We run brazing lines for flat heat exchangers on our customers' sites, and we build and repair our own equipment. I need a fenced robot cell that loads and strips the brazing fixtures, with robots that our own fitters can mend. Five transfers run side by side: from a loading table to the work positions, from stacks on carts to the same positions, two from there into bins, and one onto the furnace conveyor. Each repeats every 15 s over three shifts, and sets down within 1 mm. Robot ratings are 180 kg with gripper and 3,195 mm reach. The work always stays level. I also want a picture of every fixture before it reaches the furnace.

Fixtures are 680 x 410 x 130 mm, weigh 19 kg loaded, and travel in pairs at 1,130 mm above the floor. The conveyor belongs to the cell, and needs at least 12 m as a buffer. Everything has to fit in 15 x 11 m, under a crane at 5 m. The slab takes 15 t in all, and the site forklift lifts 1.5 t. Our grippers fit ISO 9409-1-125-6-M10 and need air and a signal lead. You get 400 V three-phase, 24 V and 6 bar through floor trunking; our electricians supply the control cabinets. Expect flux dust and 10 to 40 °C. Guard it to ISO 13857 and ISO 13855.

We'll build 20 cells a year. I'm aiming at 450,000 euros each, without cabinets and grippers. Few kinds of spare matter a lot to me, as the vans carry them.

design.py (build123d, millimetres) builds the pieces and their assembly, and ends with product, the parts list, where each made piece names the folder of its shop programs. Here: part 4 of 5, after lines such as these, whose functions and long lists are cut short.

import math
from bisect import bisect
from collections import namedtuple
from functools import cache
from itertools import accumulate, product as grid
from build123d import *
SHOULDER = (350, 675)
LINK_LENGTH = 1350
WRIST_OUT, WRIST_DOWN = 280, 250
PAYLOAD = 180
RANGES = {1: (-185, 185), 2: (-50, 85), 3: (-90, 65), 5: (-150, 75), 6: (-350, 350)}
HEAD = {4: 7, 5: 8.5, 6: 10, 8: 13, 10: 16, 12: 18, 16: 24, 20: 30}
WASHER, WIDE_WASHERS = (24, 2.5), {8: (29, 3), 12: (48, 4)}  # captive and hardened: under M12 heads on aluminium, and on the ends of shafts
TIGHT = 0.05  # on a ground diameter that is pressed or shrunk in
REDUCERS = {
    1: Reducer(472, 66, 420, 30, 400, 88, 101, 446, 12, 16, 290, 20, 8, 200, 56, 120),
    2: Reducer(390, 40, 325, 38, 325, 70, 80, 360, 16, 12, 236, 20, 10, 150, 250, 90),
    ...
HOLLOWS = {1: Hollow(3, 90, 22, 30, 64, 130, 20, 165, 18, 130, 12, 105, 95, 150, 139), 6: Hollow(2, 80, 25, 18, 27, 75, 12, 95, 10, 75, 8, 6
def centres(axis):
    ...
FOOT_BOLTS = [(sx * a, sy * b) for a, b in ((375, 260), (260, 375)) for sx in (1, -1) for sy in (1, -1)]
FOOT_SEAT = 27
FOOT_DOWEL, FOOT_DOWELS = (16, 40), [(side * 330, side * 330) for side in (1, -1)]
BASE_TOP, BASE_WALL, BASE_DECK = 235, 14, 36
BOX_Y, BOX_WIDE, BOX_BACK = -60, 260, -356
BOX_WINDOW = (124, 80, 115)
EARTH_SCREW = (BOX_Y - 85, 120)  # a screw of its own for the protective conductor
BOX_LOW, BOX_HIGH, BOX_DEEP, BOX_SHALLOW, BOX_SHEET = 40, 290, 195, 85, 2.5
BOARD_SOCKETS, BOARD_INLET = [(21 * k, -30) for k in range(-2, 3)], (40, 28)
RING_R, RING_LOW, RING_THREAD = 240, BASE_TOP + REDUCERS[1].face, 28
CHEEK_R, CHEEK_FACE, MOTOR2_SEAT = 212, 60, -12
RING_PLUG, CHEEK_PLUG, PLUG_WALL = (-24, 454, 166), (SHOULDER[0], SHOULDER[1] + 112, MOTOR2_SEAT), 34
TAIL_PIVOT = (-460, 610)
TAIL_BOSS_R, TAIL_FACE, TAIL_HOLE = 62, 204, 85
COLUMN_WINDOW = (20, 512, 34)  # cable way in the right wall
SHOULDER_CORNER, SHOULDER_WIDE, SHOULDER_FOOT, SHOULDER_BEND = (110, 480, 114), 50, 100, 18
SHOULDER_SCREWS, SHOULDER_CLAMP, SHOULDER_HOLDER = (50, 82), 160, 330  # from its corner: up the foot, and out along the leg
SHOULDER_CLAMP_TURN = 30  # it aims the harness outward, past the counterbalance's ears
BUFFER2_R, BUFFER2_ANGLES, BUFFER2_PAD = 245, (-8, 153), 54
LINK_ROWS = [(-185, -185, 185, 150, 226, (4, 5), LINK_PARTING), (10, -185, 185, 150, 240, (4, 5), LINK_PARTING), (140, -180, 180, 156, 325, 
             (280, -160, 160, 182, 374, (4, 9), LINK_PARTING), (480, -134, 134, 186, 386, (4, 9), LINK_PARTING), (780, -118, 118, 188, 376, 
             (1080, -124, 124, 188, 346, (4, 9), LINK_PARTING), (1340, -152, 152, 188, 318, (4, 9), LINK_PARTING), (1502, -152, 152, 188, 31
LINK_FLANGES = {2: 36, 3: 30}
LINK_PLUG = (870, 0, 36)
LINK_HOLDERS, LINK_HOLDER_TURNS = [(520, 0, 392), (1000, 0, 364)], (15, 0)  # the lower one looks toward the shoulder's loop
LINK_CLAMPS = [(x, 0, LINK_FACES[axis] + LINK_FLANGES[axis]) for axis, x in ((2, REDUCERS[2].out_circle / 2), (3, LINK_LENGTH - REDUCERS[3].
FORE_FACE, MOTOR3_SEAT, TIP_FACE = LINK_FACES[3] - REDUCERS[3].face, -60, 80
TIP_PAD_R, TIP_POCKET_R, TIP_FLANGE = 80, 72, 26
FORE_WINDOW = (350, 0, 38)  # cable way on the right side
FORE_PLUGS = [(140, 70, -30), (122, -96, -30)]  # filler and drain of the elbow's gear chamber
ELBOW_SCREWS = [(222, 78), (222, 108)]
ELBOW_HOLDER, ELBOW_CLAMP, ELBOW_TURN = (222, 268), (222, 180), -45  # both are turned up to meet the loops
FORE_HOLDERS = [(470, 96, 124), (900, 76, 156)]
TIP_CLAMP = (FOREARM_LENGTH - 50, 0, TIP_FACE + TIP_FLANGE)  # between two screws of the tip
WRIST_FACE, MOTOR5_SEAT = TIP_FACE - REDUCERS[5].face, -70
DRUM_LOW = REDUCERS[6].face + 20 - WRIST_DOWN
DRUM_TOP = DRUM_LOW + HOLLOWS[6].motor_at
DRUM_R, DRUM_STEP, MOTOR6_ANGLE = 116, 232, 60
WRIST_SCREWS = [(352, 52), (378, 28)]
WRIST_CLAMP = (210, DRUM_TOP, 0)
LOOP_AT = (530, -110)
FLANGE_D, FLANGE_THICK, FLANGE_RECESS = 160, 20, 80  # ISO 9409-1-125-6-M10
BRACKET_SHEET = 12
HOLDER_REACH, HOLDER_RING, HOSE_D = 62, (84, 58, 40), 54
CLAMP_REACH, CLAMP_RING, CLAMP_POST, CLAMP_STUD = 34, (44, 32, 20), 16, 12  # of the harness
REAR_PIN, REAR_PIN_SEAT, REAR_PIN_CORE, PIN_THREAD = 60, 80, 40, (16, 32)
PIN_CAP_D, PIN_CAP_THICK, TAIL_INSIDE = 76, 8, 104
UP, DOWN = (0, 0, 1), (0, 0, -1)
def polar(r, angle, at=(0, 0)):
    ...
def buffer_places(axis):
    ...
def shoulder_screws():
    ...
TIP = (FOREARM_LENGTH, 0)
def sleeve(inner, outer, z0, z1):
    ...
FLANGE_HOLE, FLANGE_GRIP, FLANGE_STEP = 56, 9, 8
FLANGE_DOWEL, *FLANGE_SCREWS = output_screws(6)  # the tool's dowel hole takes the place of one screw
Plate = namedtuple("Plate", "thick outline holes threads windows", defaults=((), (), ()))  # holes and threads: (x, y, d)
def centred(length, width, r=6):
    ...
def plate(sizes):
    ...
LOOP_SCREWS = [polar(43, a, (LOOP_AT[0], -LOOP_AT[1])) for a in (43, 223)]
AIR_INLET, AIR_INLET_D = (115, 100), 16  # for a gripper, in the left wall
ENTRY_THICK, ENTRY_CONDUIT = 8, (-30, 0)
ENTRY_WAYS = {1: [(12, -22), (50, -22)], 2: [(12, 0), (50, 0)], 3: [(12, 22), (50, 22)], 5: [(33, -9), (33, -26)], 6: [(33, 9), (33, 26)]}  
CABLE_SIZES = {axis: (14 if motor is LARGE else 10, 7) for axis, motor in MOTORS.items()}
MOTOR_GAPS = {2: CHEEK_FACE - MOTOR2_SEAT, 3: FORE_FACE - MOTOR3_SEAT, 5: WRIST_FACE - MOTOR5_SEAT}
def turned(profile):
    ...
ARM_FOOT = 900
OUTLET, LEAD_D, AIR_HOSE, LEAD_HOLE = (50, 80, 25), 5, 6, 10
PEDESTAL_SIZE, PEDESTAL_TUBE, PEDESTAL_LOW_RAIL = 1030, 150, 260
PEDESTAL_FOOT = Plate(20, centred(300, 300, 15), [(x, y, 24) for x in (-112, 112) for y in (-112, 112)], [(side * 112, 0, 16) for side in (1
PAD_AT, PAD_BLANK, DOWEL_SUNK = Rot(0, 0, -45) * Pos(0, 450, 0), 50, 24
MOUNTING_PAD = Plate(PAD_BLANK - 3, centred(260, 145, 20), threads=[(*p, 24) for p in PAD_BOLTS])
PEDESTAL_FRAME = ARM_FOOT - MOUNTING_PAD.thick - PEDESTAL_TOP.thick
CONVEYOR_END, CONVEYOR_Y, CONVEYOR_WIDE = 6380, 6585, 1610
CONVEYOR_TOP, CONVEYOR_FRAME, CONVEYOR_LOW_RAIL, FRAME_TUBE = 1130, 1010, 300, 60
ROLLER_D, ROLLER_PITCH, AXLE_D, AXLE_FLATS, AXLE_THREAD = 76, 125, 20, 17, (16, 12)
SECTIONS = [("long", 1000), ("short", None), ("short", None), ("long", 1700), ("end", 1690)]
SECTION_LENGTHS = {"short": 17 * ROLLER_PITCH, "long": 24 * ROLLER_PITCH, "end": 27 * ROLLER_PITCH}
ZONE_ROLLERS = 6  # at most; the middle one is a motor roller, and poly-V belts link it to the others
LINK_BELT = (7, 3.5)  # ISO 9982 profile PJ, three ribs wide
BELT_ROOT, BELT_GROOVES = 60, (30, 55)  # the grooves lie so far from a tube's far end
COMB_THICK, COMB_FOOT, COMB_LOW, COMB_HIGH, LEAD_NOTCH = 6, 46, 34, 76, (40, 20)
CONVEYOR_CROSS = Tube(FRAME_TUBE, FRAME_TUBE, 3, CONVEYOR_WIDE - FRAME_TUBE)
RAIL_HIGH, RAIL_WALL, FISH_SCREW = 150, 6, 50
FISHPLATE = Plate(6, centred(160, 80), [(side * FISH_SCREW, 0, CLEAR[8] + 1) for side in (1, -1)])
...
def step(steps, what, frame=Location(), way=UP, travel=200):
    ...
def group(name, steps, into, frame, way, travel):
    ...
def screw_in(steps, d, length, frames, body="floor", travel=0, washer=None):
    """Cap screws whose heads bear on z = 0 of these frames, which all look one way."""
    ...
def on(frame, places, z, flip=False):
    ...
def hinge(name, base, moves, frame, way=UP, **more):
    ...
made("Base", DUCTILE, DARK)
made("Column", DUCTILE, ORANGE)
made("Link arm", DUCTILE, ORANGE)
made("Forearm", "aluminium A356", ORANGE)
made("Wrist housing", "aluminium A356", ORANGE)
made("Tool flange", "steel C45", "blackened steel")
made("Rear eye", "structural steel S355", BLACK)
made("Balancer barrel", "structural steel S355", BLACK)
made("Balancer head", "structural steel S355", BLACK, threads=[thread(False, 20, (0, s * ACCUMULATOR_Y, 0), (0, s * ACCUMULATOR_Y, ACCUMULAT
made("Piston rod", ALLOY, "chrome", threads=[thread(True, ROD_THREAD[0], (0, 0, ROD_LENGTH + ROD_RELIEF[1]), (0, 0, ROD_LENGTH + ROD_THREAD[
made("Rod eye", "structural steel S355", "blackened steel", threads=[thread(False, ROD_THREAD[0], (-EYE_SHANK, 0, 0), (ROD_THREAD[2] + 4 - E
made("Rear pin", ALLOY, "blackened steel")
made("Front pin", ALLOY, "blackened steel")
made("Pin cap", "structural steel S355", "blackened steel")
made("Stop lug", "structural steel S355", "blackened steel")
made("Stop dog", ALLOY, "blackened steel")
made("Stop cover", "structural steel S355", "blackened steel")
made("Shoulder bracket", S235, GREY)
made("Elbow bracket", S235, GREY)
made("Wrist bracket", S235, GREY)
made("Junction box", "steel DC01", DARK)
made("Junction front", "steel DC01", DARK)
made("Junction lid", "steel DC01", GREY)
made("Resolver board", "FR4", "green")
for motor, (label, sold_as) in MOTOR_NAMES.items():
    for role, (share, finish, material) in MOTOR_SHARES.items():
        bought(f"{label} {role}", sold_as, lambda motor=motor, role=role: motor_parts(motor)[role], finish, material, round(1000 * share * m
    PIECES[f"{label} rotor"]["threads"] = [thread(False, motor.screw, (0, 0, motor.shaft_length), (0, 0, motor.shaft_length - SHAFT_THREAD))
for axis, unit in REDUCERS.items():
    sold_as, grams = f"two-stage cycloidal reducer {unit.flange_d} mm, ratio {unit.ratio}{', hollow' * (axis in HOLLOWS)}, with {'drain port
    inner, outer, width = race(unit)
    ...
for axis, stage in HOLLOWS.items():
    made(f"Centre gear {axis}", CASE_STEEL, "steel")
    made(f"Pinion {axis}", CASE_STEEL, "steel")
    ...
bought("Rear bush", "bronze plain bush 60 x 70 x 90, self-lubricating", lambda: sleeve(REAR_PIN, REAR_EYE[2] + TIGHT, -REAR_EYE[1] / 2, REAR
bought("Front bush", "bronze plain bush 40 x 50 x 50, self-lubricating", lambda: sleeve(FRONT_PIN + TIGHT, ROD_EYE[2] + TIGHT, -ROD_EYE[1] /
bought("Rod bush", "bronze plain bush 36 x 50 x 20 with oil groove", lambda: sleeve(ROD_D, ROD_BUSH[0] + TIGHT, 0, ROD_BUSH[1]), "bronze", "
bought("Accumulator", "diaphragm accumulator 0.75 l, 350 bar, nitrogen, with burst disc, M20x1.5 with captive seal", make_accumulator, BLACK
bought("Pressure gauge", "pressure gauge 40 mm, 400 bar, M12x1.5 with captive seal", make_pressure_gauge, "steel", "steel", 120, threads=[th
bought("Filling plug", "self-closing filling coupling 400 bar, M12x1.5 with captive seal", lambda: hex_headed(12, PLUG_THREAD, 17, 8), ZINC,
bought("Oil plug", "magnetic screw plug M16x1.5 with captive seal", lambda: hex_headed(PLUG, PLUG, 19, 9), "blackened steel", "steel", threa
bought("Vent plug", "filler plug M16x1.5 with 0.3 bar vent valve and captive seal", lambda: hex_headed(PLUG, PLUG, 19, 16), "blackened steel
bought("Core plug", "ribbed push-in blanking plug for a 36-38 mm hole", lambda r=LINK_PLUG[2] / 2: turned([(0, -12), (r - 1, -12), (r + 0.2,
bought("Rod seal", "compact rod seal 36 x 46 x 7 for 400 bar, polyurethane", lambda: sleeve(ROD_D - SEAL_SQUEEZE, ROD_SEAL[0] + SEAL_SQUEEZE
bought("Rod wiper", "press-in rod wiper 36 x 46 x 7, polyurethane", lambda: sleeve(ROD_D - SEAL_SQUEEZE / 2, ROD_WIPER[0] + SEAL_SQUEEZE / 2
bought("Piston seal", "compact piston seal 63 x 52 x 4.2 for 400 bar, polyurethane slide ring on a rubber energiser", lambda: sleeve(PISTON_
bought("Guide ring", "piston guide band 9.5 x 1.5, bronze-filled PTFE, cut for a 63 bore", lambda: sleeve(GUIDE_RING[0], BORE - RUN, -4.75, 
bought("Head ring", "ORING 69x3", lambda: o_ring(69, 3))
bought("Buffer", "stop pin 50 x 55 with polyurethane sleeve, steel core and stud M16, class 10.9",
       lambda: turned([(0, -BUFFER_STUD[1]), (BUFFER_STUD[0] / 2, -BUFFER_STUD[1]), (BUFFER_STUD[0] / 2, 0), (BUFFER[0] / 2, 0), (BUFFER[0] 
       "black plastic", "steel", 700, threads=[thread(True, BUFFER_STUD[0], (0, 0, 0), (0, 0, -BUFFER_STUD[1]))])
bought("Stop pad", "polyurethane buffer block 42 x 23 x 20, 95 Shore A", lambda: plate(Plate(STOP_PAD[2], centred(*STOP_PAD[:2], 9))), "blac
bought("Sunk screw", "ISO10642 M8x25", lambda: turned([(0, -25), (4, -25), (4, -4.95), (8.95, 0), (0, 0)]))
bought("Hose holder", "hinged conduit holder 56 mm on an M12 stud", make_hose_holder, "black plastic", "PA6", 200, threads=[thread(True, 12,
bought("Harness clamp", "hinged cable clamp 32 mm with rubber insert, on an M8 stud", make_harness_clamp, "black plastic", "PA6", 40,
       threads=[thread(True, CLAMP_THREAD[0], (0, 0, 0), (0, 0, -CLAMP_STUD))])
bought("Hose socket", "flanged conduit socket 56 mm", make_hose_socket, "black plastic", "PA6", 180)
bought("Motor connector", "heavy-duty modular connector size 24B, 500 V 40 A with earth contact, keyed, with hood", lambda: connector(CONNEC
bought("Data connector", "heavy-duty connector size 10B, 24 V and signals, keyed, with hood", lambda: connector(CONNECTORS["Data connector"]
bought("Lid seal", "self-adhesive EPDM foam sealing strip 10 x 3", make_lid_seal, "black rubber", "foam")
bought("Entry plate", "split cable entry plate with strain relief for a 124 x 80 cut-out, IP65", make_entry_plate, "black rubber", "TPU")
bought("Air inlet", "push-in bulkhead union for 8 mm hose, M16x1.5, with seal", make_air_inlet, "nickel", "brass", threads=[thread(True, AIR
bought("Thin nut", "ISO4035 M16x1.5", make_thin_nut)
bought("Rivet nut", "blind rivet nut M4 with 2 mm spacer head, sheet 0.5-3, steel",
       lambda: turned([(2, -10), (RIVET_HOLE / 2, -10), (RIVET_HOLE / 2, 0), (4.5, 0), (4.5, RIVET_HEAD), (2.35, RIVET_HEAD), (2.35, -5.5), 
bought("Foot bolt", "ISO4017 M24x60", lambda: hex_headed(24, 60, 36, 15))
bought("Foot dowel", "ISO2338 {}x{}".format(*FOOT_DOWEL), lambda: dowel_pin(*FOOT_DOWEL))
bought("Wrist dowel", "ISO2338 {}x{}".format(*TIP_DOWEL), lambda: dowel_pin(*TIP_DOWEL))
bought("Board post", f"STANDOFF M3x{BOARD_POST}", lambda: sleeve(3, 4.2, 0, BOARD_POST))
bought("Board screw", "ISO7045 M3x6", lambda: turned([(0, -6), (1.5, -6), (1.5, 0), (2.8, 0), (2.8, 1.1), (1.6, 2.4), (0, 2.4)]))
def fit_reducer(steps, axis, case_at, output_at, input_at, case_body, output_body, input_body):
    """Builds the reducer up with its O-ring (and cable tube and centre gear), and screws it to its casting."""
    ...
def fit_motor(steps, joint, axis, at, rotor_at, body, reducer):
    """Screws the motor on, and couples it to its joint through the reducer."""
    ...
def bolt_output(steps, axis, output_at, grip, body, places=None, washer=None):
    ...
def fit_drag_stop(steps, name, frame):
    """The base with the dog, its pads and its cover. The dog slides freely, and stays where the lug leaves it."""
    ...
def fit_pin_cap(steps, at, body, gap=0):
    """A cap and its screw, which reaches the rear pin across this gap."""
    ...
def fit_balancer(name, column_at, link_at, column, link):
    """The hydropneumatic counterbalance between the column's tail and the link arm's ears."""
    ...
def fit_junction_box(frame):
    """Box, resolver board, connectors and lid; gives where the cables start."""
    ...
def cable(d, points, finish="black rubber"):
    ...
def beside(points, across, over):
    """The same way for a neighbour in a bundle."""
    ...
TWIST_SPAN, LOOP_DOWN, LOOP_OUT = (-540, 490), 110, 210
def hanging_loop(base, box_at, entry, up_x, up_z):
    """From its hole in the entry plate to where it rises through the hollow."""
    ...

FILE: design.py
def lay_cables(frames, bodies, sockets, box):
    base, link_at, fore_at, wrist_at = frames
    column, link, fore, wrist = bodies
    box_at, board_at, plugs = box
    x, y, back, down = (1, 0, 0), (0, 1, 0), (-1, 0, 0), (0, -1, 0)
    rise = [(column, base, (0, TWIST_SPAN[1], 26), y)]
    clamp = lambda body, frame, p, way, out=UP: (body, frame, tuple(Vector(p) + Vector(out) * CLAMP_REACH), way)
    holder = lambda body, frame, p, way, out=UP: (body, frame, tuple(Vector(p) + Vector(out) * HOLDER_REACH), way)
    corner_at, (forward, outward), elbow_way = base * Pos(*SHOULDER_CORNER), polar(1, SHOULDER_CLAMP_TURN), (*polar(1, ELBOW_TURN), 0)
    # the harness's three service loops, each from clamp to clamp
    shoulder_loop = [clamp(column, corner_at, (0, 0, SHOULDER_CLAMP), (forward, 0, outward), down), (column, base, (165, 440, 315), (0.7, -0.1, 0.6)),
                     (link, link_at, (20, -20, 270), (0.5, 0.3, -1)), clamp(link, link_at, LINK_CLAMPS[0], x)]
    elbow_loop = [clamp(link, link_at, LINK_CLAMPS[1], x), (link, link_at, (1335, 10, 290), (0.5, 0.1, 0.9)),
                  (fore, fore_at, (70, 245, 270), (0.4, 0.2, -1)), clamp(fore, fore_at, (*ELBOW_CLAMP, FORE_FACE + BRACKET_SHEET), elbow_way)]
    wrist_loop = [clamp(fore, fore_at, TIP_CLAMP, x), (fore, fore_at, (1220, 0, 165), (0.6, 0.1, 0.8)),
                  (wrist, wrist_at, (250, -90, 165), (0.1, 0, -1)), clamp(wrist, wrist_at, WRIST_CLAMP, DOWN, y)]
    to_link = [(column, base, (8, 548, 56), (0.1, 0, 1)), (column, base, (*COLUMN_WINDOW[:2], 122), UP), *shoulder_loop, (link, link_at, (700, 0, 280), x), *elbow_loop]
    to_wrist = [(fore, fore_at, (315, 70, 180), (0.4, -1, -0.1)), (fore, fore_at, (*FORE_WINDOW[:2], 112), (0.2, -0.1, -1)), (fore, fore_at, (470, 0, 58), x), (fore, fore_at, (850, 0, 100), (1, 0, 0.14)), *wrist_loop]
    last = {1: [(column, base, (-40, 680, 40), (-0.3, 1, 0)), (column, base, (-170, 765, 20), back), (column, base, (-335, 700, 0), down)],
            2: [(column, base, (40, 575, -25), (0.5, 0.4, -0.7)), (column, base, (170, 535, -105), (0.8, -0.25, -0.5)), (column, base, (295, 510, -150), (1, 0, -0.1))],
            3: [(fore, fore_at, (340, 170, 80), (0.2, 0.4, -1)), (fore, fore_at, (60, 160, -110), (-1, -0.1, -0.2)), (fore, fore_at, (-165, 70, -190), (-0.2, -1, -0.2))],
            5: [(wrist, wrist_at, (80, -150, -190), (-0.8, -0.3, -0.5))], 6: [(wrist, wrist_at, (180, -10, -150), (0.3, 1, -0.3))]}
    lanes = {1: [(-12, -22), (0, -29)], 2: [(-12, 22), (0, 29)], 3: [(-8, 0), (3.5, 0)], 5: [(0, -10), (9, -6.5)], 6: [(0, 10), (9, 6.5)]}
    for k, axis in enumerate(RANGES):
        way = rise + to_link * (axis > 2) + to_wrist * (axis > 3)
        starts = [[("floor", plugs[0], (14 * (k - 2), 0, -14), DOWN)], [("floor", board_at, (*BOARD_SOCKETS[k], 10), UP), ("floor", box_at, (12 * (k - 2) + 20, 165, 60), (0.4, -1, 0))]]
        for d, lane, start, entry, socket in zip(CABLE_SIZES[axis], lanes[axis], starts, ENTRY_WAYS[axis], sockets[axis]):
            own = beside(way, *lane)
            cable(d, start + hanging_loop(base, box_at, entry, *own[0][2][::2]) + own + beside(last[axis], 0, 12 * (d == 7)) + [socket])
    cable(7, [("floor", plugs[1], (20, 0, -14), DOWN), ("floor", box_at, (70, 200, 62), (-0.4, 1, 0)), ("floor", board_at, (*BOARD_INLET, 10), DOWN)])
    cable(4, [("floor", plugs[0], (45, 0, -14), DOWN), ("floor", box_at, (88, 165, 30), (-0.1, -0.3, -1)), ("floor", box_at, (BOX_Y - EARTH_SCREW[0], EARTH_SCREW[1] + HEAD[8] / 2, BOX_SHEET + 3), down)], "green plastic")
    mouth = lambda aside: ("floor", box_at, (ENTRY_CONDUIT[0] + aside, BOX_WINDOW[2], ENTRY_THICK / 2), DOWN)
    cable(8, [("floor", box_at, (20 - BOX_WIDE / 2, *AIR_INLET), x), mouth(-22)], "blue plastic")
    cable(7, [("floor", plugs[1], (-20, 0, -14), DOWN), ("floor", box_at, (40, 72, 70), back), mouth(22)])
    loop_x, loop_z = LOOP_AT
    cable(HOSE_D, [*hanging_loop(base, box_at, ENTRY_CONDUIT, 0, -19), (column, base, (0, 560, -19), y), (column, base, (-35, 775, -70), (-0.6, 0.3, -0.7)),
                   (column, base, (-130, 700, -178), (-0.6, -0.7, -0.15)), (column, base, (-320, 545, -178), (-1, -0.4, 0.15)), (column, base, (-520, 485, -30), (-0.3, -0.1, 1)), (column, base, (-545, 495, 190), (0, 0.1, 1)),
                   (column, base, (-440, 535, 345), (1, 0.1, 0.3)), holder(column, corner_at, (0, BRACKET_SHEET, SHOULDER_HOLDER), x, y), (column, base, (190, 545, 445), (1, -0.2, 0)),
                   (link, link_at, (210, -185, 480), (1, 0.2, 0.1)), *[holder(link, link_at, p, (*polar(1, turn), 0)) for p, turn in zip(LINK_HOLDERS, LINK_HOLDER_TURNS)],
                   (link, link_at, (1095, 20, 445), (0.9, 0.4, 0.4)), (fore, fore_at, (0, 340, 295), (0.6, 0.2, -0.6)),
                   holder(fore, fore_at, (*ELBOW_HOLDER, FORE_FACE + BRACKET_SHEET), elbow_way), *[holder(fore, fore_at, p, x) for p in FORE_HOLDERS], (fore, fore_at, (1045, 85, 245), (0.8, 0.2, 0.4)),
                   (wrist, wrist_at, (395, -240, 170), (0.4, -0.1, -0.9)), (wrist, wrist_at, (500, -240, -10), (0.3, 0, -1)), (wrist, wrist_at, (loop_x, DRUM_TOP - 10, loop_z), y), (wrist, wrist_at, (loop_x, 70, loop_z), y),
                   (wrist, wrist_at, (410, 205, -55), (-1, 0, 0.45))])
    cable(48, [(wrist, wrist_at, (410, 205, -55), (-1, 0, 0.45)), (wrist, wrist_at, (WRIST_OUT, 80, 0), down), (wrist, wrist_at, (WRIST_OUT, FLANGE_THICK - WRIST_DOWN, 0), down)])


def build_arm(name, frame):
    column, link, fore, wrist, flange = (f"{name} {part}" for part in ("column", "link arm", "forearm", "wrist", "flange"))
    joint = {axis: f"{name} A{axis}" for axis in RANGES}
    column_at, link_at = frame * SIDE, frame * SIDE * Pos(*SHOULDER) * Rot(0, 0, 90)
    fore_at = column_at * Pos(SHOULDER[0], SHOULDER[1] + LINK_LENGTH)
    wrist_at = fore_at * Pos(*TIP)
    case_at = {1: frame * Pos(0, 0, RING_LOW) * Rot(180, 0, 180), 2: column_at * Pos(*SHOULDER, CHEEK_FACE), 3: fore_at * Pos(0, 0, FORE_FACE), 5: wrist_at * Pos(0, 0, WRIST_FACE),
               6: wrist_at * Pos(WRIST_OUT, DRUM_LOW, 0) * SIDE * Rot(0, 0, -MOTOR6_ANGLE)}
    output_at = {**case_at, 2: case_at[2] * Rot(0, 0, 90), 3: case_at[3] * Rot(0, 0, 90)}
    hinge(joint[1], "floor", column, frame * Pos(0, 0, RING_LOW - 30), range=RANGES[1])
    for axis, base, moves in ((2, column, link), (3, link, fore), (5, fore, wrist)):
        hinge(joint[axis], base, moves, case_at[axis] * Pos(0, 0, 10), DOWN, range=RANGES[axis])
    hinge(joint[6], wrist, flange, case_at[6], range=RANGES[6])
    sockets = {}

    def drive(steps, axis, case_body, output_body, sockets_turn):
        if axis in HOLLOWS:
            motor_at = case_at[axis] * Pos(centres(axis), 0, -HOLLOWS[axis].motor_at)
            input_at, rotor_at, input_body = case_at[axis] * Rot(0, 0, 180 / HOLLOWS[axis].wheel), motor_at * Rot(0, 0, 180), joint[axis] + " gear"
            hinge(input_body, case_body, input_body, case_at[axis] * Pos(0, 0, -HOLLOWS[axis].gear_at))
        else:
            rotor_at = motor_at = case_at[axis] * Pos(0, 0, -MOTOR_GAPS[axis])
            input_at, input_body = case_at[axis], joint[axis] + " rotor"
        reducer = fit_reducer(steps, axis, case_at[axis], output_at[axis], input_at, case_body, output_body, input_body)
        sockets[axis] = fit_motor(steps, joint[axis], axis, motor_at * Rot(0, 0, sockets_turn), rotor_at, case_body, reducer)

    def studs(steps, piece, places, body):
        step(steps, [put(piece, place, body) for place in places], places[0], UP, 30)

    # column on its reducer and base
    own = [{"put": [casting := put("Column", column_at, column)]}]
    JOINS.append([step(own, put("Rear pin", column_at * Pos(*TAIL_PIVOT, TAIL_FACE - REAR_PIN_SEAT), column), column_at), casting, "press"])
    fit_pin_cap(own, column_at * Pos(*TAIL_PIVOT, TAIL_INSIDE) * Rot(180, 0, 0), column, TAIL_FACE - REAR_PIN_SEAT - TAIL_INSIDE)
    drive(own, 1, column, "floor", 0)
    fit_drag_stop(own, name + " drag stop", frame)
    bolt_output(own, 1, output_at[1], BASE_DECK, "floor")
    link_copy = put("Link arm", link_at, link)
    drive(own, 2, column, link, 270)
    studs(own, "Vent plug", [column_at * Pos(*RING_PLUG) * ALONG["y"]], column)
    studs(own, "Vent plug", on(column_at, [CHEEK_PLUG], CHEEK_PLUG[2], True), column)
    group(name + " foot", own, ORDER, frame, UP, 100)
    for way in (1, -1):
        bolts = [put("Foot bolt", place) for place in on(frame, [p for p in FOOT_BOLTS if way * p[1] > 0], FOOT_SEAT)]
        ORDER.append({"put": bolts, "path": [[0, 0, 220], heading(frame, (0, 350 * way, 0))]})
    studs(ORDER, "Buffer", on(column_at, buffer_places(2), BUFFER2_PAD), column)
    box = fit_junction_box(frame)
    # link arm and counterbalance
    step(ORDER, link_copy, link_at, UP, 150)
    bolt_output(ORDER, 2, output_at[2], LINK_FLANGES[2], link)
    studs(ORDER, "Hose holder", [link_at * Pos(*p) * Rot(0, 0, turn) for p, turn in zip(LINK_HOLDERS, LINK_HOLDER_TURNS)], link)
    studs(ORDER, "Harness clamp", [link_at * Pos(*LINK_CLAMPS[0])], link)
    JOINS.append([step(ORDER, put("Core plug", link_at * Pos(*LINK_PLUG[:2], LINK_ROWS[5][3]) * Rot(180, 0, 0), link), link_at, DOWN, 20), link_copy, "press"])
    fit_balancer(name + " balancer", column_at, link_at, column, link)
    corner_at = column_at * Pos(*SHOULDER_CORNER)
    step(ORDER, put("Shoulder bracket", corner_at * Pos(SHOULDER_WIDE / 2, 0, 0) * Rot(0, -90, 0), column), column_at, UP, 300)
    screw_in(ORDER, 8, 25, [column_at * Pos(*p) * Pos(0, 0, BRACKET_SHEET) for p in shoulder_screws()], column)
    studs(ORDER, "Hose holder", [corner_at * Pos(0, BRACKET_SHEET, SHOULDER_HOLDER) * ALONG["y"]], column)
    studs(ORDER, "Harness clamp", [corner_at * Pos(0, 0, SHOULDER_CLAMP) * SIDE * Rot(0, 0, SHOULDER_CLAMP_TURN)], column)
    # forearm
    own = [{"put": [put("Forearm", fore_at, fore)]}]
    drive(own, 3, fore, link, 180)
    studs(own, "Buffer", on(fore_at, buffer_places(3), FORE_FACE), fore)
    for piece, place in zip(("Vent plug", "Oil plug"), FORE_PLUGS):
        studs(own, piece, on(fore_at, [place], place[2], True), fore)
    step(own, put("Elbow bracket", fore_at * Pos(0, 0, FORE_FACE), fore), fore_at)
    screw_in(own, 8, 25, on(fore_at, ELBOW_SCREWS, FORE_FACE + BRACKET_SHEET), fore)
    holder_at, clamp_at = (place * Rot(0, 0, ELBOW_TURN) for place in on(fore_at, [ELBOW_HOLDER, ELBOW_CLAMP], FORE_FACE + BRACKET_SHEET))
    studs(own, "Hose holder", [holder_at] + [fore_at * Pos(*p) for p in FORE_HOLDERS], fore)
    studs(own, "Harness clamp", [clamp_at], fore)
    group(fore, own, ORDER, fore_at, DOWN, 100)
    bolt_output(ORDER, 3, output_at[3], LINK_FLANGES[3], link)
    studs(ORDER, "Harness clamp", [link_at * Pos(*LINK_CLAMPS[1])], link)
    # wrist
    own, top_at = [{"put": [put("Wrist housing", wrist_at, wrist)]}], wrist_at * Pos(0, DRUM_TOP, 0) * ALONG["y"]
    drive(own, 6, wrist, flange, -90)
    tool = step(own, put("Tool flange", output_at[6] * Pos(0, 0, REDUCERS[6].face), flange), output_at[6], UP, 30)
    bolt_output(own, 6, output_at[6], FLANGE_GRIP, flange, FLANGE_SCREWS)
    drive(own, 5, wrist, fore, -90)
    step(own, put("Wrist bracket", top_at, wrist), top_at, (0.7, -0.7, 0), 100)
    screw_in(own, 8, 25, on(top_at, [(x, -z) for x, z in WRIST_SCREWS], BRACKET_SHEET), wrist)
    step(own, put("Hose socket", top_at * Pos(LOOP_AT[0], -LOOP_AT[1], BRACKET_SHEET) * Rot(0, 0, 43), wrist), top_at)
    screw_in(own, 8, 20, on(top_at, LOOP_SCREWS, BRACKET_SHEET + 10), wrist)
    studs(own, "Harness clamp", [wrist_at * Pos(*WRIST_CLAMP) * ALONG["y"] * Rot(0, 0, 90)], wrist)
    group(wrist, own, ORDER, wrist_at, DOWN, 120)
    bolt_output(ORDER, 5, output_at[5], TIP_FLANGE, fore, washer=WASHER)
    studs(ORDER, "Harness clamp", [fore_at * Pos(*TIP_CLAMP)], fore)
    TOOLS.append({"on": tool, "at": spot(wrist_at, (WRIST_OUT, -WRIST_DOWN, 0)), "payload_kg": PAYLOAD})
    lay_cables((column_at, link_at, fore_at, wrist_at), (column, link, fore, wrist), sockets, box)


# ---------------------------------------------------------------- the cell's pieces
for finish, names in {"#a09c96 paint": "Pedestal foot, Pedestal leg, Pedestal rail", "#d8d4cc paint": "Pedestal top", DARK: "Mounting pad, Lift hanger, Lift carrier, Stop blade",
                      "#7f9c90 paint": "Conveyor leg, Conveyor cross, Short beam, Long beam, End beam, Line leg, Line cross, Line beam, Line tie",
                      "#8a1670 paint": "Short rail, Long rail, End rail, Short comb, Long comb, End comb, Fishplate", "#d080f8 paint": "Rail strip", PALE: "Station deck, Stand top, Lifter plate, Line guide, Table leaf",
                      BLACK: "Anchor tab, Stop bar, Sensor post, Short post, Station post, Station rail, Station cross, Station mullion, Stand leg, Stand end, Stand side, Table leg, Table side, Table end, Fence post",
                      GREY: "Pusher plate, Gantry post, Gantry beam, Gantry cross, Gantry spine, Gantry brace, Camera bracket, Cart side, Cart end, Cart leg, Cart plate, Rack post, Rack top, Rack bar",
                      "#d5d8e0 paint": "Rack peg, Cart handle", "#b4be32 paint": "Bin shell, Bin side", "#14566e paint": "Dock bracket, Dock block"}.items():
    for name in names.split(", "):
        made(name, S235, finish)
made("Green cart plate", S235, "#a8f5c0 paint", "cart_plate")
made("Station pane", "acrylic", "clear")
PANELS = {BAY: "Fence panel", SIDE_BAY: "Side panel", CONVEYOR_GATE: "Conveyor header", TABLE_GATE: "Table header"}
for bay, name in PANELS.items():
    low, screws = (FENCE_LOW, PANEL_SCREWS) if "panel" in name else (HEADER_LOW, HEADER_SCREWS)
    bought(name, f"machine guard mesh panel {bay} x {FENCE_HIGH - low}, tube frame", lambda sizes=(bay, low, screws): mesh_panel(*sizes), BLACK, "steel", round(bay * (FENCE_HIGH - low) * 0.009))
bought("Floor anchor", "resin anchor M20 x 220 for dynamic loads, with filling washer and nut", make_floor_anchor, "blackened steel", "steel")
bought("Post foot", "guard post foot with drilled floor plate and insert for 50 mm tube", make_post_foot, BLACK, "steel", 2600)
bought("Light curtain", "safety light curtain bar 1800 mm, type 4, 30 mm resolution, 24 V, with blanking and muting", make_light_curtain, "#b4a028 paint", "aluminium", 2500)
bought("Floor outlet", "floor outlet of the underfloor trunking: 24 V supply, signals and 6 bar air, keyed sockets", lambda: plate(Plate(OUTLET[2], centred(*OUTLET[:2]))), DARK, "aluminium", 300)
STATIONS = {"Stop": "emergency stop station 40 mm wide, latching, two forced-open contacts, M12 socket", "Gate": "emergency stop station 40 mm wide with reset button, latching, two forced-open contacts, M12 socket"}
for buttons, (label, sold_as) in enumerate(STATIONS.items(), 1):
    bought(f"{label} box", sold_as, lambda buttons=buttons: button_box(buttons), "#e8c818 plastic", "PA6", 180)
    bought(f"{label} button", sold_as, lambda r=BUTTON_D / 2: turned([(0, -20), (r, -20), (r, 14), (20, 16), (20, 24), (12, 29), (0, 30)]), "#d01818 plastic", "PA6", 30)
bought("Reset button", STATIONS["Gate"], lambda r=BUTTON_D / 2: turned([(0, -20), (r, -20), (r, 7), (0, 8)]), "#1848d0 plastic", "PA6", 15)
bought("Photo eye", "retro-reflective photoelectric sensor 24 V, 3 m, on a clip for 25 mm square tube", lambda: photo_eye(14), "black plastic", "PA6", 60)
bought("Reflector", "prism reflector on a clip for 25 mm square tube", lambda: photo_eye(4), "black plastic", "PA6", 25)
ROLLERS = {"Roller": (f"conveyor roller 76 x {ROLLER_TUBE} on ball bearings, two belt grooves, 20 mm axle with 17 mm flats and an M16x1.5 end", 3600),
           "Motor roller": (f"motor roller 76 x {ROLLER_TUBE}, 24 V 50 W, 0.3 m/s, two belt grooves, lead through its M16x1.5 axle end", 5500)}
for label, (sold_as, grams) in ROLLERS.items():
    end, motor = ROLLER_SPAN / 2 + COMB_THICK, label != "Roller"
    bought(f"{label} core", sold_as, lambda motor=motor: roller_core(motor), "steel", "steel", grams, threads=[thread(True, AXLE_THREAD[0], (0, 0, end), (0, 0, end + AXLE_THREAD[1]), 1.5)])
    bought(f"{label} shell", sold_as, make_roller_shell, "#e6eaf4 paint", "steel", 6000)
bought("Link belt", "elastic poly-V conveyor belt 3 PJ 435", lambda: endless(ROLLER_PITCH, BELT_ROOT, *LINK_BELT), "#d8d8d0 plastic", "TPU")
for label, length, finish in (("Line", LINE_STRAND, "#7f9c90 paint"), ("Deck", DECK_STRAND, PALE)):
    sold_as = f"belt conveyor strand {length} x {STRAND_WIDE} with 24 V 50 W drum motor, 0.3 m/s"
    holes = [thread(False, 8, (s * (length / 2 - STRAND_SCREW), 0, 0), (s * (length / 2 - STRAND_SCREW), 0, 14)) for s in (1, -1)]
    bought(f"{label} strand", sold_as, lambda length=length: strand_frame(length), finish, "aluminium", 4 * length, threads=holes)
    bought(f"{label} drum", sold_as, lambda: sleeve(STRAND_AXLE, STRAND_DRUM, -STRAND_BELT[0] / 2, STRAND_BELT[0] / 2), "steel", "steel", 400)
    bought(f"{label} belt", sold_as, lambda length=length: endless(2 * drum_places(length)[1], STRAND_DRUM, *STRAND_BELT), finish.replace("paint", "plastic"), "TPU")
for label, sizes in CYLINDERS.items():
    sold_as = f"guided air cylinder 32 x {sizes.stroke}, 6 bar"
    bought(f"{label} body", sold_as, lambda sizes=sizes: cylinder_body(sizes), BLACK, "aluminium", round(12.4 * sizes.long, -2), threads=[thread(False, 8, (0, y, 0), (0, y, 13)) for y in sizes.screws])
    bought(f"{label} slide", sold_as, lambda sizes=sizes: cylinder_slide(sizes), "steel", "steel", 650 + 5 * sizes.reach,
           threads=[thread(False, 8, (x, sizes.reach, CYLINDER_AXIS), (x, sizes.reach - 14, CYLINDER_AXIS)) for x in SLIDE_SCREWS])
bought("Camera", "machine vision camera 24 V with lens and ring light", make_camera, BLACK, "aluminium", 900, threads=[thread(False, 6, (x, y, 0), (x, y, 12)) for x, y, _ in CAMERA_BRACKET.holes])
bought("Dock knob", "knurled clamping knob 60 mm with stud M12 x 25", lambda: turned([(0, -25), (6, -25), (6, 0), (14, 0), (14, 20), (30, 26), (30, 40), (0, 42)]), "black plastic", "PA6", 70,
       threads=[thread(True, 12, (0, 0, 0), (0, 0, -25))])
bought("Peg plug", "ribbed tube end plug for tube dia. 25 x 1-2.5",
       lambda r=(PEG_D + TIGHT) / 2 - PEG_WALL: turned([(0, -12), (r - 1, -12), (r, -10), (r, 0), (PEG_D / 2, 0), (PEG_D / 2, 3), (r, 5), (0, 5)]), "black plastic", "LDPE")
bought("Castor fork", "swivel castor 125 mm polyurethane, 250 kg, with total brake and square tube insert", make_castor_fork, ZINC, "steel", 1100)
bought("Castor wheel", "swivel castor 125 mm polyurethane, 250 kg, with total brake and square tube insert", make_castor_wheel, "#1a1ea0 plastic", "PA6", 600)
for name, count in (("Fixture", 1), ("Low stack", STACKS[1][1]), ("High stack", STACKS[0][1])):
    bought(name, f"work: {count} cooler core in brazing fixture", lambda count=count: fixture_core(count), "#2a1c1c paint", "aluminium", 15000 * count, prop=True)
bought("Top sheet", "work: cooler's top sheet", make_top_sheet, "#e4e4e4 paint", "aluminium", 4000, prop=True)
bought("Cover plate", "work: fixture's pressing cover", make_cover_plate, "#e4e4e4 paint", "aluminium", 30000, prop=True)

@cache
def own_box(name):
    return SHAPES[name]().bounding_box()


def room_of(copy):
    """The least and the greatest corner of a copy."""
    name, _, number = copy.rpartition("-")
    box = own_box(name)
    points = [spot(PLACES[name][int(number) - 1], p) for p in grid(*zip(box.min, box.max))]
    return [min(v) for v in zip(*points)], [max(v) for v in zip(*points)]


class Frame:
    """A weldment, built where it stands: each member is welded to those before it that it butts on."""

    def __init__(self, at=Location(), steps=ORDER, body="floor"):
        self.at, self.steps, self.body, self.rooms = at, steps, body, {}

    def add(self, name, places, way=UP, anchored=False, to=None):
        added = step(self.steps, [put(name, self.at * place, self.body) for place in places], self.at, way)
        for copy in added:
            room = room_of(copy)
            for other, known in self.rooms.items():
                shared = sorted(min(a, b) - max(c, d) for a, b, c, d in zip(room[1], known[1], room[0], known[0]))
                if shared[0] > -0.1 and shared[1] > 1.5 and (to is None or other.startswith(to)):
                    JOINS.append([copy, other, "weld"])
            self.rooms[copy] = room
        ANCHORED.extend(added * anchored)
        return added

    def tubes(self, name, along, starts, **how):
        return self.add(name, [Pos(*start) * ALONG[along] for start in starts], **how)

    def legs(self, name, tube, places, turn=lambda x, y: 180 * (y > 0)):
        """Legs on the floor, each with a tab for its anchor, which is turned to a side that has no low rail over it."""
        self.tubes(name, "z", [(x, y, 0) for x, y in places])
        self.add("Anchor tab", [Pos(x, y, 0) * Rot(0, 0, turn(x, y)) * Pos(0, tube / 2, 0) for x, y in places], anchored=True)

    def table(self, leg, side, end, size, tube, levels, foot=0, tabs="x"):
        """Four legs, size apart, with a ring of rails at each level; the anchor tabs point outward."""
        x, y = size[0] / 2, size[1] / 2
        places = list(grid((x, -x), (y, -y)))
        if foot:
            self.tubes(leg, "z", [(*p, foot) for p in places])
        else:
            self.legs(leg, tube, places, lambda x, y: math.copysign(90, -x) if tabs == "x" else 180 * (y < 0))
        for z in levels:
            self.tubes(side, "x", [(tube / 2 - x, s * y, z) for s in (1, -1)])
            self.tubes(end, "y", [(s * x, tube / 2 - y, z) for s in (1, -1)])


# The line's cabinet is left out too; its trunking under the floor ends at the outlets.
#   Drives: four supplies of 24 V 40 A, each with a contactor and at most seven drive cards (2 A rated, 5 A peak, 4 x 0.75 mm2), so 35 A at most:
#     7 motor rollers outside the fence, twice 5 inside it, and the 8 belt strands.
#   24 V 10 A: cameras (Ethernet in the same lead), valves, light curtains and button stations (two safety inputs each).
#   Air at 6 bar: a 5/2 valve and two hoses for each pusher and each stop; outside the fence a regulator holds their force to 145 N (1.8 bar).
#   Safety: all five openings have light curtains, and a stop and reset station outside them; further stop buttons are inside and at the conveyor's free end.
#     Any curtain or stop button stops the arms, opens the four contactors and vents the air, until a reset button is pressed.
#     At the conveyor's two gates the curtains are blanked for its beams, and muted up to a fixture's height while one is tracked through.
def plug_in(x, y, leads, d=LEAD_D):
    """A floor outlet, and the leads that come down to it; each is a list of (place, heading)."""
    ANCHORED.append(outlet := put("Floor outlet", Pos(x, y, 0)))
    ORDER.insert(0, {"put": [outlet], "from": UP, "travel": 50})
    for k, lead in enumerate(leads):
        ends = [((x, y + 2 * LEAD_D * (k - (len(leads) - 1) / 2), OUTLET[2] + z), DOWN) for z in (60, 0)]
        cable(d, [("floor", Location(), *point) for point in lead + ends])


def build_pedestal(at):
    frame, span = Frame(at), PEDESTAL_SIZE - PEDESTAL_TUBE
    feet = [Pos(sx * span / 2, sy * span / 2, 0) for sx in (1, -1) for sy in (1, -1)]
    plates = frame.add("Pedestal foot", feet, anchored=True)
    frame.table("Pedestal leg", "Pedestal rail", "Pedestal rail", (span, span), PEDESTAL_TUBE, (PEDESTAL_LOW_RAIL, PEDESTAL_FRAME - PEDESTAL_TUBE / 2), PEDESTAL_FOOT.thick)
    frame.add("Pedestal top", [Pos(0, 0, PEDESTAL_FRAME)])
    pads = frame.add("Mounting pad", [Rot(0, 0, a) * PAD_AT * Pos(0, 0, ARM_FOOT - MOUNTING_PAD.thick) for a in range(0, 360, 90)])
    dowels = step(ORDER, [put("Foot dowel", place) for place in on(at, FOOT_DOWELS, ARM_FOOT - DOWEL_SUNK)], at, UP, 40)
    JOINS.extend([dowel, pad, "press"] for dowel, pad in zip(dowels, pads[::2]))
    for foot, under in zip(feet, plates):  # the anchors' resin also fills the holes of the foot, so that it cannot shift under reversing load
        anchors = step(ORDER, [put("Floor anchor", place) for place in on(at * foot, PEDESTAL_FOOT.holes, PEDESTAL_FOOT.thick)], at, UP, 30)
        JOINS.extend([anchor, under, "glue"] for anchor in anchors)


def lay_work(name, count, place, lies_on=()):
    """Fixtures with their top sheet, which it gives; they lie on these copies, or loose on the rollers."""
    body = "floor" if lies_on else f"work {len(PLACES.get(name, [])) + 1}"
    core = step(ORDER, put(name, place, body))
    sheet = step(ORDER, put("Top sheet", place * Pos(0, 0, count * FIXTURE[2] - 6), body))
    JOINS.extend([[sheet, core, "rests"], *([core, under, "rests"] for under in lies_on)])
    if not lies_on:
        JOINTS.append({"name": body, "type": "slide", "on": "floor", "moves": body, "at": spot(place), "axis": UP, "range": [0, 200], "loose": True})
    return sheet


def drop_lead(at, start, way, aside):
    """A lead that leaves a unit this way, and falls to an outlet of its own."""
    x, y, z = spot(at, Vector(start) + Vector(way) * aside)
    plug_in(x, y, [[(spot(at, start), heading(at, way)), ((x, y, z - 60), DOWN)]])


def fit_photo_eye(frame, posts, places, turn):
    """An eye on the first of two posts, and its reflector on the second."""
    for name, post, place, about in zip(("Photo eye", "Reflector"), posts, places, (turn, turn + 180)):
        at = frame.at * Pos(*place[:2], EYE_HEIGHT) * Rot(0, 0, about)
        stem = frame.tubes(post, "z", [place])[0]
        JOINS.append([step(ORDER, put(name, at), at, UP, 230), stem, "clamp"])
        if name == "Photo eye":
            drop_lead(at, (8, -SENSOR_POST.w / 2 - 4, 18), (0, -1, 0), 50)


def fit_cylinder(label, name, at):
    """A guided cylinder, screwed to a 10 mm plate from behind."""
    sizes = CYLINDERS[label]
    body, slide = step(ORDER, [put(f"{label} body", at), put(f"{label} slide", at, name)], at, (1, 0, 0), 150)
    screw_in(ORDER, 8, 20, on(at, [(0, y) for y in sizes.screws], -STAND_TOP.thick, True))
    JOINTS.append({"name": name, "type": "slide", "on": "floor", "moves": name, "at": spot(at, (0, sizes.long - 140, CYLINDER_AXIS)), "axis": heading(at, (0, 1, 0)), "range": [0, sizes.stroke]})
    STOPS.extend({"joint": name, "at": end, "between": [slide, body]} for end in (0, sizes.stroke))
    DRIVES.append({"joint": name, "by": [body, slide], "rated": 400, "peak": 480, "speed": 300})


def fit_lift(frame, place, cross, length, height):
    """A stop's cross tube, cylinder and carrier; the tube lies toward +y of the place. Gives the frame that rises."""
    name, back = f"stop {len(PLACES.get('Lift body', [])) + 1}", CYLINDER_AXIS + LIFT_HANGER.thick
    frame.add(cross, [place * Pos(-length / 2, back + FRAME_TUBE / 2, height) * ALONG["x"]])
    frame.add("Lift hanger", [place * Pos(0, back, LIFT_AT) * SIDE])
    at = frame.at * place * Pos(0, CYLINDER_AXIS, LIFT_AT) * SIDE
    fit_cylinder("Lift", name, at)
    plug_in(*spot(at, (0, 0, 10))[:2], [[(spot(at, (x, CYLINDER_BACK - drop, 10)), DOWN) for drop in (0, 100)] for x in SLIDE_SCREWS], AIR_HOSE)
    rising = Frame(frame.at * place * Pos(0, 0, LIFT_AT + CYLINDERS["Lift"].reach + LIFT_CARRIER.thick), body=name)
    rising.add("Lift carrier", [Pos(0, 0, -LIFT_CARRIER.thick)])
    screw_in(ORDER, 8, 20, on(rising.at, LIFT_CARRIER.holes, 0), name)
    return rising


def add_blades(frame, lane, top=None, at=Location()):
    frame.add("Stop blade", [at * Pos(side * lane, STOP_BLADE.thick / 2, 0) * SIDE for side in (1, -1)])
    if top:
        frame.add(top, [Pos(side * lane, 0, BLADE_HIGH) for side in (1, -1)])


def fit_strand(label, length, at):
    """Its front drum has the motor, and the belt turns the other. Gives the belt."""
    name = f"strand {label.lower()} {len(PLACES.get(f'{label} strand', [])) + 1}"
    joints, places = (name + " tail", name), [at * Pos(x, 0, DRUM_HEIGHT) * ALONG["y"] for x in drum_places(length)]
    drums = [put(f"{label} drum", place, joint) for place, joint in zip(places, joints)]
    frame, running = put(f"{label} strand", at), put(f"{label} belt", places[0])
    step(ORDER, [frame, *drums, running])
    for joint, place in zip(joints, places):
        hinge(joint, "floor", joint, place)
    DRIVES.append({"joint": name, "by": [frame, drums[1]], "rated": 3.5, "peak": 8, "speed": 660})
    COUPLES.append({"follows": joints[0], "drive": name, "between": drums, "belt": running})
    return running


def roller_zone(at, places):
    """A motor roller with its idlers and belts; gives where its lead starts."""
    middle, names, shells = len(places) // 2, [], []
    for k, x in enumerate(places):
        label, place = "Motor roller" if k == middle else "Roller", at * Pos(x, 0, AXLE_HEIGHT) * ALONG["y"]
        name = f"{label.lower()} {len(PLACES.get(label + ' core', [])) + 1}"
        core, shell = step(ORDER, [put(f"{label} core", place), put(f"{label} shell", place, name)], at, UP, 120)
        hinge(name, "floor", name, place)
        names, shells = names + [name], shells + [shell]
        if k == middle:
            DRIVES.append({"joint": name, "by": [core, shell], "rated": 5, "peak": 12, "speed": 450})
    step(ORDER, [put("Thin nut", at * Pos(x, ROLLER_SPAN / 2 + COMB_THICK, AXLE_HEIGHT) * ALONG["y"]) for x in places], at, (0, 1, 0), AXLE_THREAD[1] + 2)
    belts = [put("Link belt", at * Pos(x, ROLLER_TUBE / 2 - BELT_GROOVES[k % 2], AXLE_HEIGHT) * ALONG["y"]) for k, x in enumerate(places[1:])]
    ORDER.append({"put": belts, "in_place": "wound"})
    for k, link in enumerate(belts):
        follower, driver = (k, k + 1) if k < middle else (k + 1, k)
        COUPLES.append({"follows": names[follower], "drive": names[driver], "between": [shells[follower], shells[driver]], "belt": link})
    return places[middle]


def roller_bed(at, length):
    """The rollers of a section, zone by zone, and their leads."""
    places = [x for x in axle_places(length) if not DECK_SPAN[0] < at.position.X + x < DECK_SPAN[1]]
    zones, end, notch, leads = math.ceil(len(places) / ZONE_ROLLERS), ROLLER_SPAN / 2 + COMB_THICK + AXLE_THREAD[1], notch_places(length)[0], []
    y, floor = ROLLER_SPAN / 2 + COMB_FOOT - LEAD_NOTCH[1] / 2, COMB_LOW + COMB_THICK + LEAD_D
    for k in range(zones):
        x = roller_zone(at, places[len(places) * k // zones:len(places) * (k + 1) // zones])
        way = [((x, end, AXLE_HEIGHT), (0, 1, 0)), ((x - 18, y, AXLE_HEIGHT - 6), (-1, 0, -0.5)), ((x - 110, y, floor), (-1, 0, 0)), ((notch + 20, y, floor + 4), (-1, 0, 0)), ((notch, y, floor - 20), DOWN),
               ((notch, y - 130, -500), DOWN)]
        leads.append([(spot(at, p), toward) for p, toward in way])
    plug_in(*spot(at, (notch, y - 130, 0))[:2], leads)


def build_conveyor():
    frame, end, half, t = Frame(Pos(0, CONVEYOR_Y, 0)), CONVEYOR_END, CONVEYOR_WIDE / 2, FRAME_TUBE
    lifts, rail, top = {}, CONVEYOR_FRAME + RAIL_HIGH / 2, CONVEYOR_FRAME + RAIL_HIGH
    for kind, middle in SECTIONS:
        label, length = kind.capitalize(), SECTION_LENGTHS[kind]
        start, section = end - length, Frame(frame.at)
        legs = [start + t / 2, end - t / 2] + ([end - middle] if middle else [])
        section.legs("Conveyor leg", t, list(grid(legs, (half, -half))), lambda x, y: -90 if x == legs[0] else 90)
        section.tubes("Conveyor cross", "y", [(x, t / 2 - half, CONVEYOR_LOW_RAIL - t) for x in legs])
        section.tubes(f"{label} beam", "x", [(start, s * (half - t), CONVEYOR_LOW_RAIL) for s in (1, -1)])
        section.tubes(f"{label} beam", "x", [(start, s * half, CONVEYOR_FRAME - t / 2) for s in (1, -1)])
        section.tubes("Conveyor cross", "y", [(x, t / 2 - half, CONVEYOR_FRAME - t / 2) for x in legs] + [(x, t / 2 - half, CONVEYOR_FRAME + COMB_LOW - t / 2) for x in DECK_BEARERS if start < x < end])
        section.add(f"{label} rail", [Pos(start, -half, rail) * ALONG["x"], Pos(end, half, rail) * Rot(0, 0, 180) * ALONG["x"]])
        for x, way in (stop for stop in [*CONVEYOR_STOPS, (DECK_STOP, 1)] if start < stop[0] < end):
            lifts[x] = fit_lift(section, Pos(x, 0, 0) * Rot(0, 0, 90 * way), "Conveyor cross", CONVEYOR_CROSS.length, LIFT_CROSS + COMB_LOW * (x == DECK_STOP))
        section.add(f"{label} comb", [Pos(x, side * ROLLER_SPAN / 2, CONVEYOR_FRAME + COMB_LOW) * Rot(0, 0, 90 - 90 * side) for x, side in ((start, 1), (end, -1))], to=f"{label} rail")
        for x in (x for x in RAIL_STRIPS if start < x < end):
            section.add("Rail strip", [Pos(x, half + 20, top)])
        for x in (x for x in CONVEYOR_EYES if start < x < end):
            fit_photo_eye(section, ("Sensor post" if x in SENSOR_POSTS else "Short post", "Short post"), [(x, s * half, top) for s in (1, -1)], 180)
        for side in (1, -1) * (end < CONVEYOR_END):
            at = frame.at * Pos(end, side * (half + t / 2), rail) * Rot(-90 * side, 0, 0)
            step(ORDER, put("Fishplate", at), at, UP, 20)
            screw_in(ORDER, 8, 16, on(at, FISHPLATE.holes, FISHPLATE.thick))
        roller_bed(frame.at * Pos(start, 0, CONVEYOR_FRAME), length)
        frame.rooms.update(section.rooms)
        end = start
    deck_at = Pos(sum(DECK_SPAN) / 2, 0, CONVEYOR_FRAME + COMB_LOW)
    frame.add("Station deck", [deck_at])
    for x, rising in lifts.items():
        add_blades(rising, LANE, "Stop bar" if x == DECK_STOP else None)
    belts = [fit_strand("Deck", DECK_STRAND, frame.at * deck_at * Pos(0, y, STATION_DECK.thick)) for y in DECK_STRANDS]
    screw_in(ORDER, 8, 16, on(frame.at * deck_at, DECK_SCREWS, 0, True))
    drops = [spot(frame.at * deck_at, (x, y, STATION_DECK.thick)) for x, y, _ in DECK_LEADS]
    plug_in(drops[0][0], CONVEYOR_Y, [[(p, DOWN), ((*p[:2], LIFT_CROSS), DOWN)] for p in sorted(drops)])
    for x, lane in grid(CONVEYOR_PAIRS, (LANE, -LANE)):
        lay_work("Fixture", 1, frame.at * Pos(x, lane, CONVEYOR_TOP), [c for c, y in zip(belts, DECK_STRANDS) if y * lane > 0 and DECK_SPAN[0] < x < DECK_SPAN[1]])


def build_station():
    frame, t, half = Frame(Pos(0, CONVEYOR_Y, 0)), FRAME_TUBE, STATION_WIDE / 2
    middle, top = sum(STATION_X) / 2, STATION_HIGH - t / 2
    frame.legs("Station post", t, list(grid(STATION_X, (half, -half))))
    for z in (*STATION_LEVELS, top):
        frame.tubes("Station rail", "x", [(STATION_X[0] + t / 2, s * half, z) for s in (1, -1)])
        if z != top:
            frame.tubes("Station mullion", "z", [(middle, s * half, z + t / 2) for s in (1, -1)])
    frame.tubes("Station cross", "y", [(x, t / 2 - half, z) for x in STATION_X for z in (STATION_LEVELS[1],)])
    frame.tubes("Station cross", "y", [(x, t / 2 - half, top) for x in (*STATION_X, middle)])
    for s in (1, -1):
        at = frame.at * Pos(middle, s * (half + t / 2), (STATION_LEVELS[0] + top) / 2) * Rot(-90 * s, 0, 0)
        pane = step(ORDER, put("Station pane", at), at, UP, 20)
        JOINS.extend([pane, copy, "glue"] for copy, (low, high) in frame.rooms.items() if copy.startswith("Station rail") and s * (low[1] - CONVEYOR_Y) > 0)  # an elastic glazing bead, drawn without thickness


def fit_buttons(label, at):
    """A button station whose screws lie on either side of this frame's origin."""
    names = [f"{label} button", "Reset button"][:1 + (label == "Gate")]
    step(ORDER, [put(f"{label} box", at), *[put(name, at * Pos(0, y, BUTTON_BOX[2])) for name, y in zip(names, BUTTONS_AT)]], at, UP, 20)
    screw_in(ORDER, FENCE_SCREW, PANEL_TUBE + POST_WALL, on(at, [(side * POST_HOLE, 0) for side in (1, -1)], PANEL_TUBE))


def build_stand(number, at):
    frame, name = Frame(at), f"pusher {number}"
    frame.table("Stand leg", "Stand end", "Stand side", STAND_SIZE, STAND_TUBE, STAND_LEVELS, tabs="y" if number == len(STANDS) else "x")  # the last has a gantry post beside it
    frame.add("Stand top", [Pos(0, 0, STAND_HIGH)])
    top = at * Pos(0, 0, STAND_HIGH + STAND_TOP.thick)
    fit_cylinder("Pusher", name, top)
    plug_in(*spot(at)[:2], [[(spot(top, (x, y, z)), DOWN) for z in (0, -100)] for x, y, _ in PUSHER_PORTS], AIR_HOSE)
    plate_at = top * Pos(0, CYLINDERS["Pusher"].reach + PUSHER_PLATE.thick, CYLINDER_AXIS - PUSHER_PLATE.holes[0][1]) * SIDE
    step(ORDER, put("Pusher plate", plate_at, name))
    screw_in(ORDER, 8, 20, on(plate_at, PUSHER_PLATE.holes, 0, True), name)
    if number <= 2:
        fit_buttons("Stop", top * Pos(*STAND_BUTTON))
        drop_lead(top * Pos(*STAND_BUTTON), (0, -BUTTON_BOX[1], 20), (0, -1, 0), 85)

def build_line():
    frame, t, middle = Frame(Pos(LINE_X, 0, 0)), FRAME_TUBE, sum(LINE_SPAN) / 2
    reach, ahead, guide = LINE_CROSS.length / 2, FIXTURE[0] / 2 + STOP_PLAY, LINE_LANE + (FIXTURE[1] + LINE_GUIDE.w) / 2 + GUIDE_PLAY
    last = LINE_STATIONS[-1] + ahead + STOP_BLADE.thick / 2
    frame.legs("Line leg", t, list(grid((-LINE_LEG_X, 0, LINE_LEG_X), LINE_LEGS)))
    for y in (LINE_SPAN[0], middle):
        frame.tubes("Line beam", "y", [(s * (LINE_LEG_X + t), y, LINE_LOW_RAIL) for s in (1, -1)])
    frame.tubes("Line cross", "x", [(-reach, y, LINE_BED - t / 2) for y in LINE_LEGS])
    for y, s in grid((LINE_SPAN[0], middle), (1, -1)):
        frame.tubes("Line beam", "y", [(s * (reach - t / 2), y, LINE_BED - 1.5 * t)], way=(s, 0, 0))
    frame.tubes("Line cross", "x", [(-reach, last, LINE_BED - t / 2)])
    add_blades(frame, LINE_LANE, at=Pos(0, last, LINE_BED))
    for y in LINE_STATIONS[:-1]:
        add_blades(fit_lift(frame, Pos(0, y + ahead + LIFTER_LONG / 2, 0), "Line tie", LINE_TIE.length, LINE_BED - 1.5 * t), LINE_LANE, "Lifter plate")
    belts = [fit_strand("Line", LINE_STRAND, frame.at * Pos(x, middle, LINE_BED) * Rot(0, 0, 90)) for x in LINE_STRANDS]
    screw_in(ORDER, 8, 16, on(frame.at, [(x, y) for x in LINE_STRANDS for y in (LINE_LEGS[0], LINE_LEGS[-1])], LINE_BED - LINE_CROSS.wall, True), travel=3 * t)
    plug_in(LINE_X, middle, [[((LINE_X + x, middle, LINE_BED), DOWN), ((LINE_X + x / 2, middle, LINE_LOW_RAIL + t), (-x, 0, -400))] for x in LINE_STRANDS])
    frame.tubes("Short post", "z", [(s * guide, y, LINE_BED) for s in (1, -1) for y in LINE_LEGS])
    for y in (LINE_SPAN[0], middle):
        frame.tubes("Line guide", "y", [(s * guide, y, CONVEYOR_TOP + LINE_GUIDE.h / 2) for s in (1, -1)])
    for y in LINE_STATIONS:
        fit_photo_eye(frame, ["Short post"] * 2, [(s * guide, y + ahead - 60, CONVEYOR_TOP + LINE_GUIDE.h) for s in (-1, 1)], -90)
    under = lambda p: [c for c, x in zip(belts, LINE_STRANDS) if abs(LINE_X + x - p.X) < 200]
    places = [Pos(LINE_X + s * LINE_LANE, y, CONVEYOR_TOP) * Rot(0, 0, 90) for y in LINE_STATIONS for s in (1, -1)]
    sheets = [lay_work("Fixture", 1, place, under(place.position)) for place in places]
    covers = step(ORDER, [put("Cover plate", Pos(*p, CONVEYOR_TOP + FIXTURE[2])) for p in COVER_PLATES])
    JOINS.extend([cover, sheet, "rests"] for cover, p in zip(covers, COVER_PLATES) for sheet, place in zip(sheets, places) if abs(place.position.Y - p[1]) < 400)


def build_gantry():
    frame, t, half = Frame(Pos(GANTRY_X, 0, 0)), FRAME_TUBE, GANTRY_WIDE / 2
    top, (near, far) = GANTRY_HIGH - t / 2, GANTRY_SPAN
    frame.legs("Gantry post", t, list(grid((half, -half), GANTRY_SPAN)))
    frame.tubes("Gantry cross", "x", [(t / 2 - half, *p) for p in ((near, GANTRY_TIE), (far, GANTRY_TIE), (far, GANTRY_FAR_TIE))])
    for y in (near + t / 2, (near + far) / 2):
        frame.tubes("Gantry beam", "y", [(s * half, y, top) for s in (1, -1)])
    frame.tubes("Gantry cross", "x", [(t / 2 - half, y, top) for y in (near, *GANTRY_CROSSES, far)])
    frame.tubes("Gantry spine", "y", [(SPINE_X, GANTRY_CROSSES[-1] + t / 2, top)])
    low = GANTRY_HIGH - t - GANTRY_BRACE_REACH
    frame.add("Gantry brace", [Plane((s * half, near + t / 2, low), (0, -1, 1), (0, 1, 1)).location for s in (1, -1)], (0, 1, -1))
    places = [Pos(-45, y - t / 2, top - 130) * SIDE for y in GANTRY_CROSSES[:-1]] + [Pos(SPINE_X + t / 2, SPINE_CAMERA, top - 130) * Rot(0, 0, 90) * SIDE]
    frame.add("Camera bracket", places)
    leads, beam_x, over, back = [], GANTRY_X - half, GANTRY_HIGH + LEAD_D, near - t / 2 - LEAD_D
    for place in places:
        at = frame.at * place * Pos(0, 0, CAMERA_BRACKET.thick)
        step(ORDER, put("Camera", at), at, UP, 30)
        screw_in(ORDER, 6, 16, on(at, CAMERA_BRACKET.holes, -CAMERA_BRACKET.thick, True))
        x, y, z = spot(at, (0, -80, 35))
        leads.append([((x, y, z), UP), ((x, y, over - 20), UP), ((x - 20, y - 50, over + 10), (-1, -0.5, 0)), ((x - 150, y - 60, over), (-1, 0, 0)), ((beam_x + 50, y - 60, over), (-1, 0, 0)), ((beam_x, y - 110, over), (0, -1, 0)),
                      ((beam_x, near, over + 10), (0, -1, 0)), ((beam_x, back - 10, over - 25), DOWN), ((beam_x, back, 300), DOWN)])
    plug_in(beam_x, near - t / 2 - OUTLET[1], leads)


def build_cart(at, deck, dock):
    """dock: where the block is welded on, and its turn; the cart rolls out alongside its bracket."""
    own, t, (x, y) = [], CART_TUBE, (size / 2 for size in CART_SIZE)
    frame, level = Frame(at, own), CART_DECK - CART_PLATE.thick - CART_TUBE / 2
    legs = [(sx * (x - 50), sy * (y - 50), CASTOR_HIGH) for sx in (1, -1) for sy in (1, -1)]
    top = frame.add(deck, [Pos(0, 0, CART_DECK - CART_PLATE.thick)])[0]
    frame.tubes("Cart side", "y", [(s * (x - t / 2), -y, level) for s in (1, -1)], way=DOWN)
    frame.tubes("Cart end", "x", [(t - x, s * (y - t / 2), level) for s in (1, -1)], way=DOWN)
    posts = frame.tubes("Cart leg", "z", legs, way=DOWN)
    block_at = dock * Pos(0, 0, DOCK_HEIGHT) * SIDE
    frame.add("Dock block", [block_at], heading(block_at))
    if deck == "Cart plate":
        frame.at = at * Pos(0, 0, CART_DECK)
        frame.add("Bin shell", [Pos(0, BIN_WIDE / 2, 0) * SIDE])
        frame.add("Bin side", [Pos(0, side, 0) * SIDE for side in (BIN_WIDE / 2 + BIN_SHEET, -BIN_WIDE / 2)])
        frame.add("Cart handle", [Pos(30, s * (y - 58), 0) for s in (1, -1)])
        frame.tubes("Rack post", "z", [(RACK_X, s * (y - RACK_TUBE / 2), 0) for s in (1, -1)], to="Cart plate")
        frame.tubes("Rack bar", "y", [(RACK_X, RACK_TUBE - y, RACK_LEVELS[0])])
        frame.tubes("Rack top", "y", [(RACK_X, -y, RACK_LEVELS[1])])
        roots = [Pos(RACK_X - RACK_TUBE / 2, p, z) * Rot(0, PEG_RISE - 90, 0) for p in PEGS for z in RACK_LEVELS]
        pegs = frame.add("Rack peg", roots, (-1, 0, 0))
        plugs = step(own, [put("Peg plug", frame.at * root * Pos(0, 0, PEG_LENGTH)) for root in roots], frame.at * roots[0], UP, 20)
        JOINS.extend([plug, peg, "press"] for plug, peg in zip(plugs, pegs))
    for post, leg in zip(posts, legs):
        place = at * Pos(*leg[:2], 0)
        fork, wheel = step(own, [put("Castor fork", place), put("Castor wheel", place * Pos(0, 0, CASTOR_WHEEL / 2) * SIDE)], at, DOWN, 60)
        JOINS.append([fork, post, "press"])  # the insert is expanded in the tube by its own screw
    ANCHORED.append(step(ORDER, put("Dock bracket", at * dock * Pos(DOCK_WIDE / 2, -DOCK_BLOCK.thick, 0) * Rot(0, 0, -90) * SIDE)))
    way_out = [[300, 0, 0], [0, 5 - DOCK_BLOCK.thick, 0], [1200, 0, 0]] if deck == "Cart plate" else [[-1500, 0, 0]]
    ORDER.extend([{"group": top + " cart", "steps": own}, {"put": [f"@{top} cart"], "path": way_out}])
    step(ORDER, put("Dock knob", at * block_at * Pos(0, 0, DOCK_BLOCK.thick + DOCK_SHEET)), at * block_at, UP, 30)
    return top


def build_table():
    frame = Frame(Pos(*TABLE_AT, 0))
    frame.table("Table leg", "Table side", "Table end", [size - TABLE_LEG.w for size in TABLE_SIZE], TABLE_LEG.w, TABLE_LEVELS)
    frame.add("Table leaf", [Pos(s * (TABLE_SIZE[0] / 4 + 2), 0, TABLE_LEG.length) for s in (1, -1)])
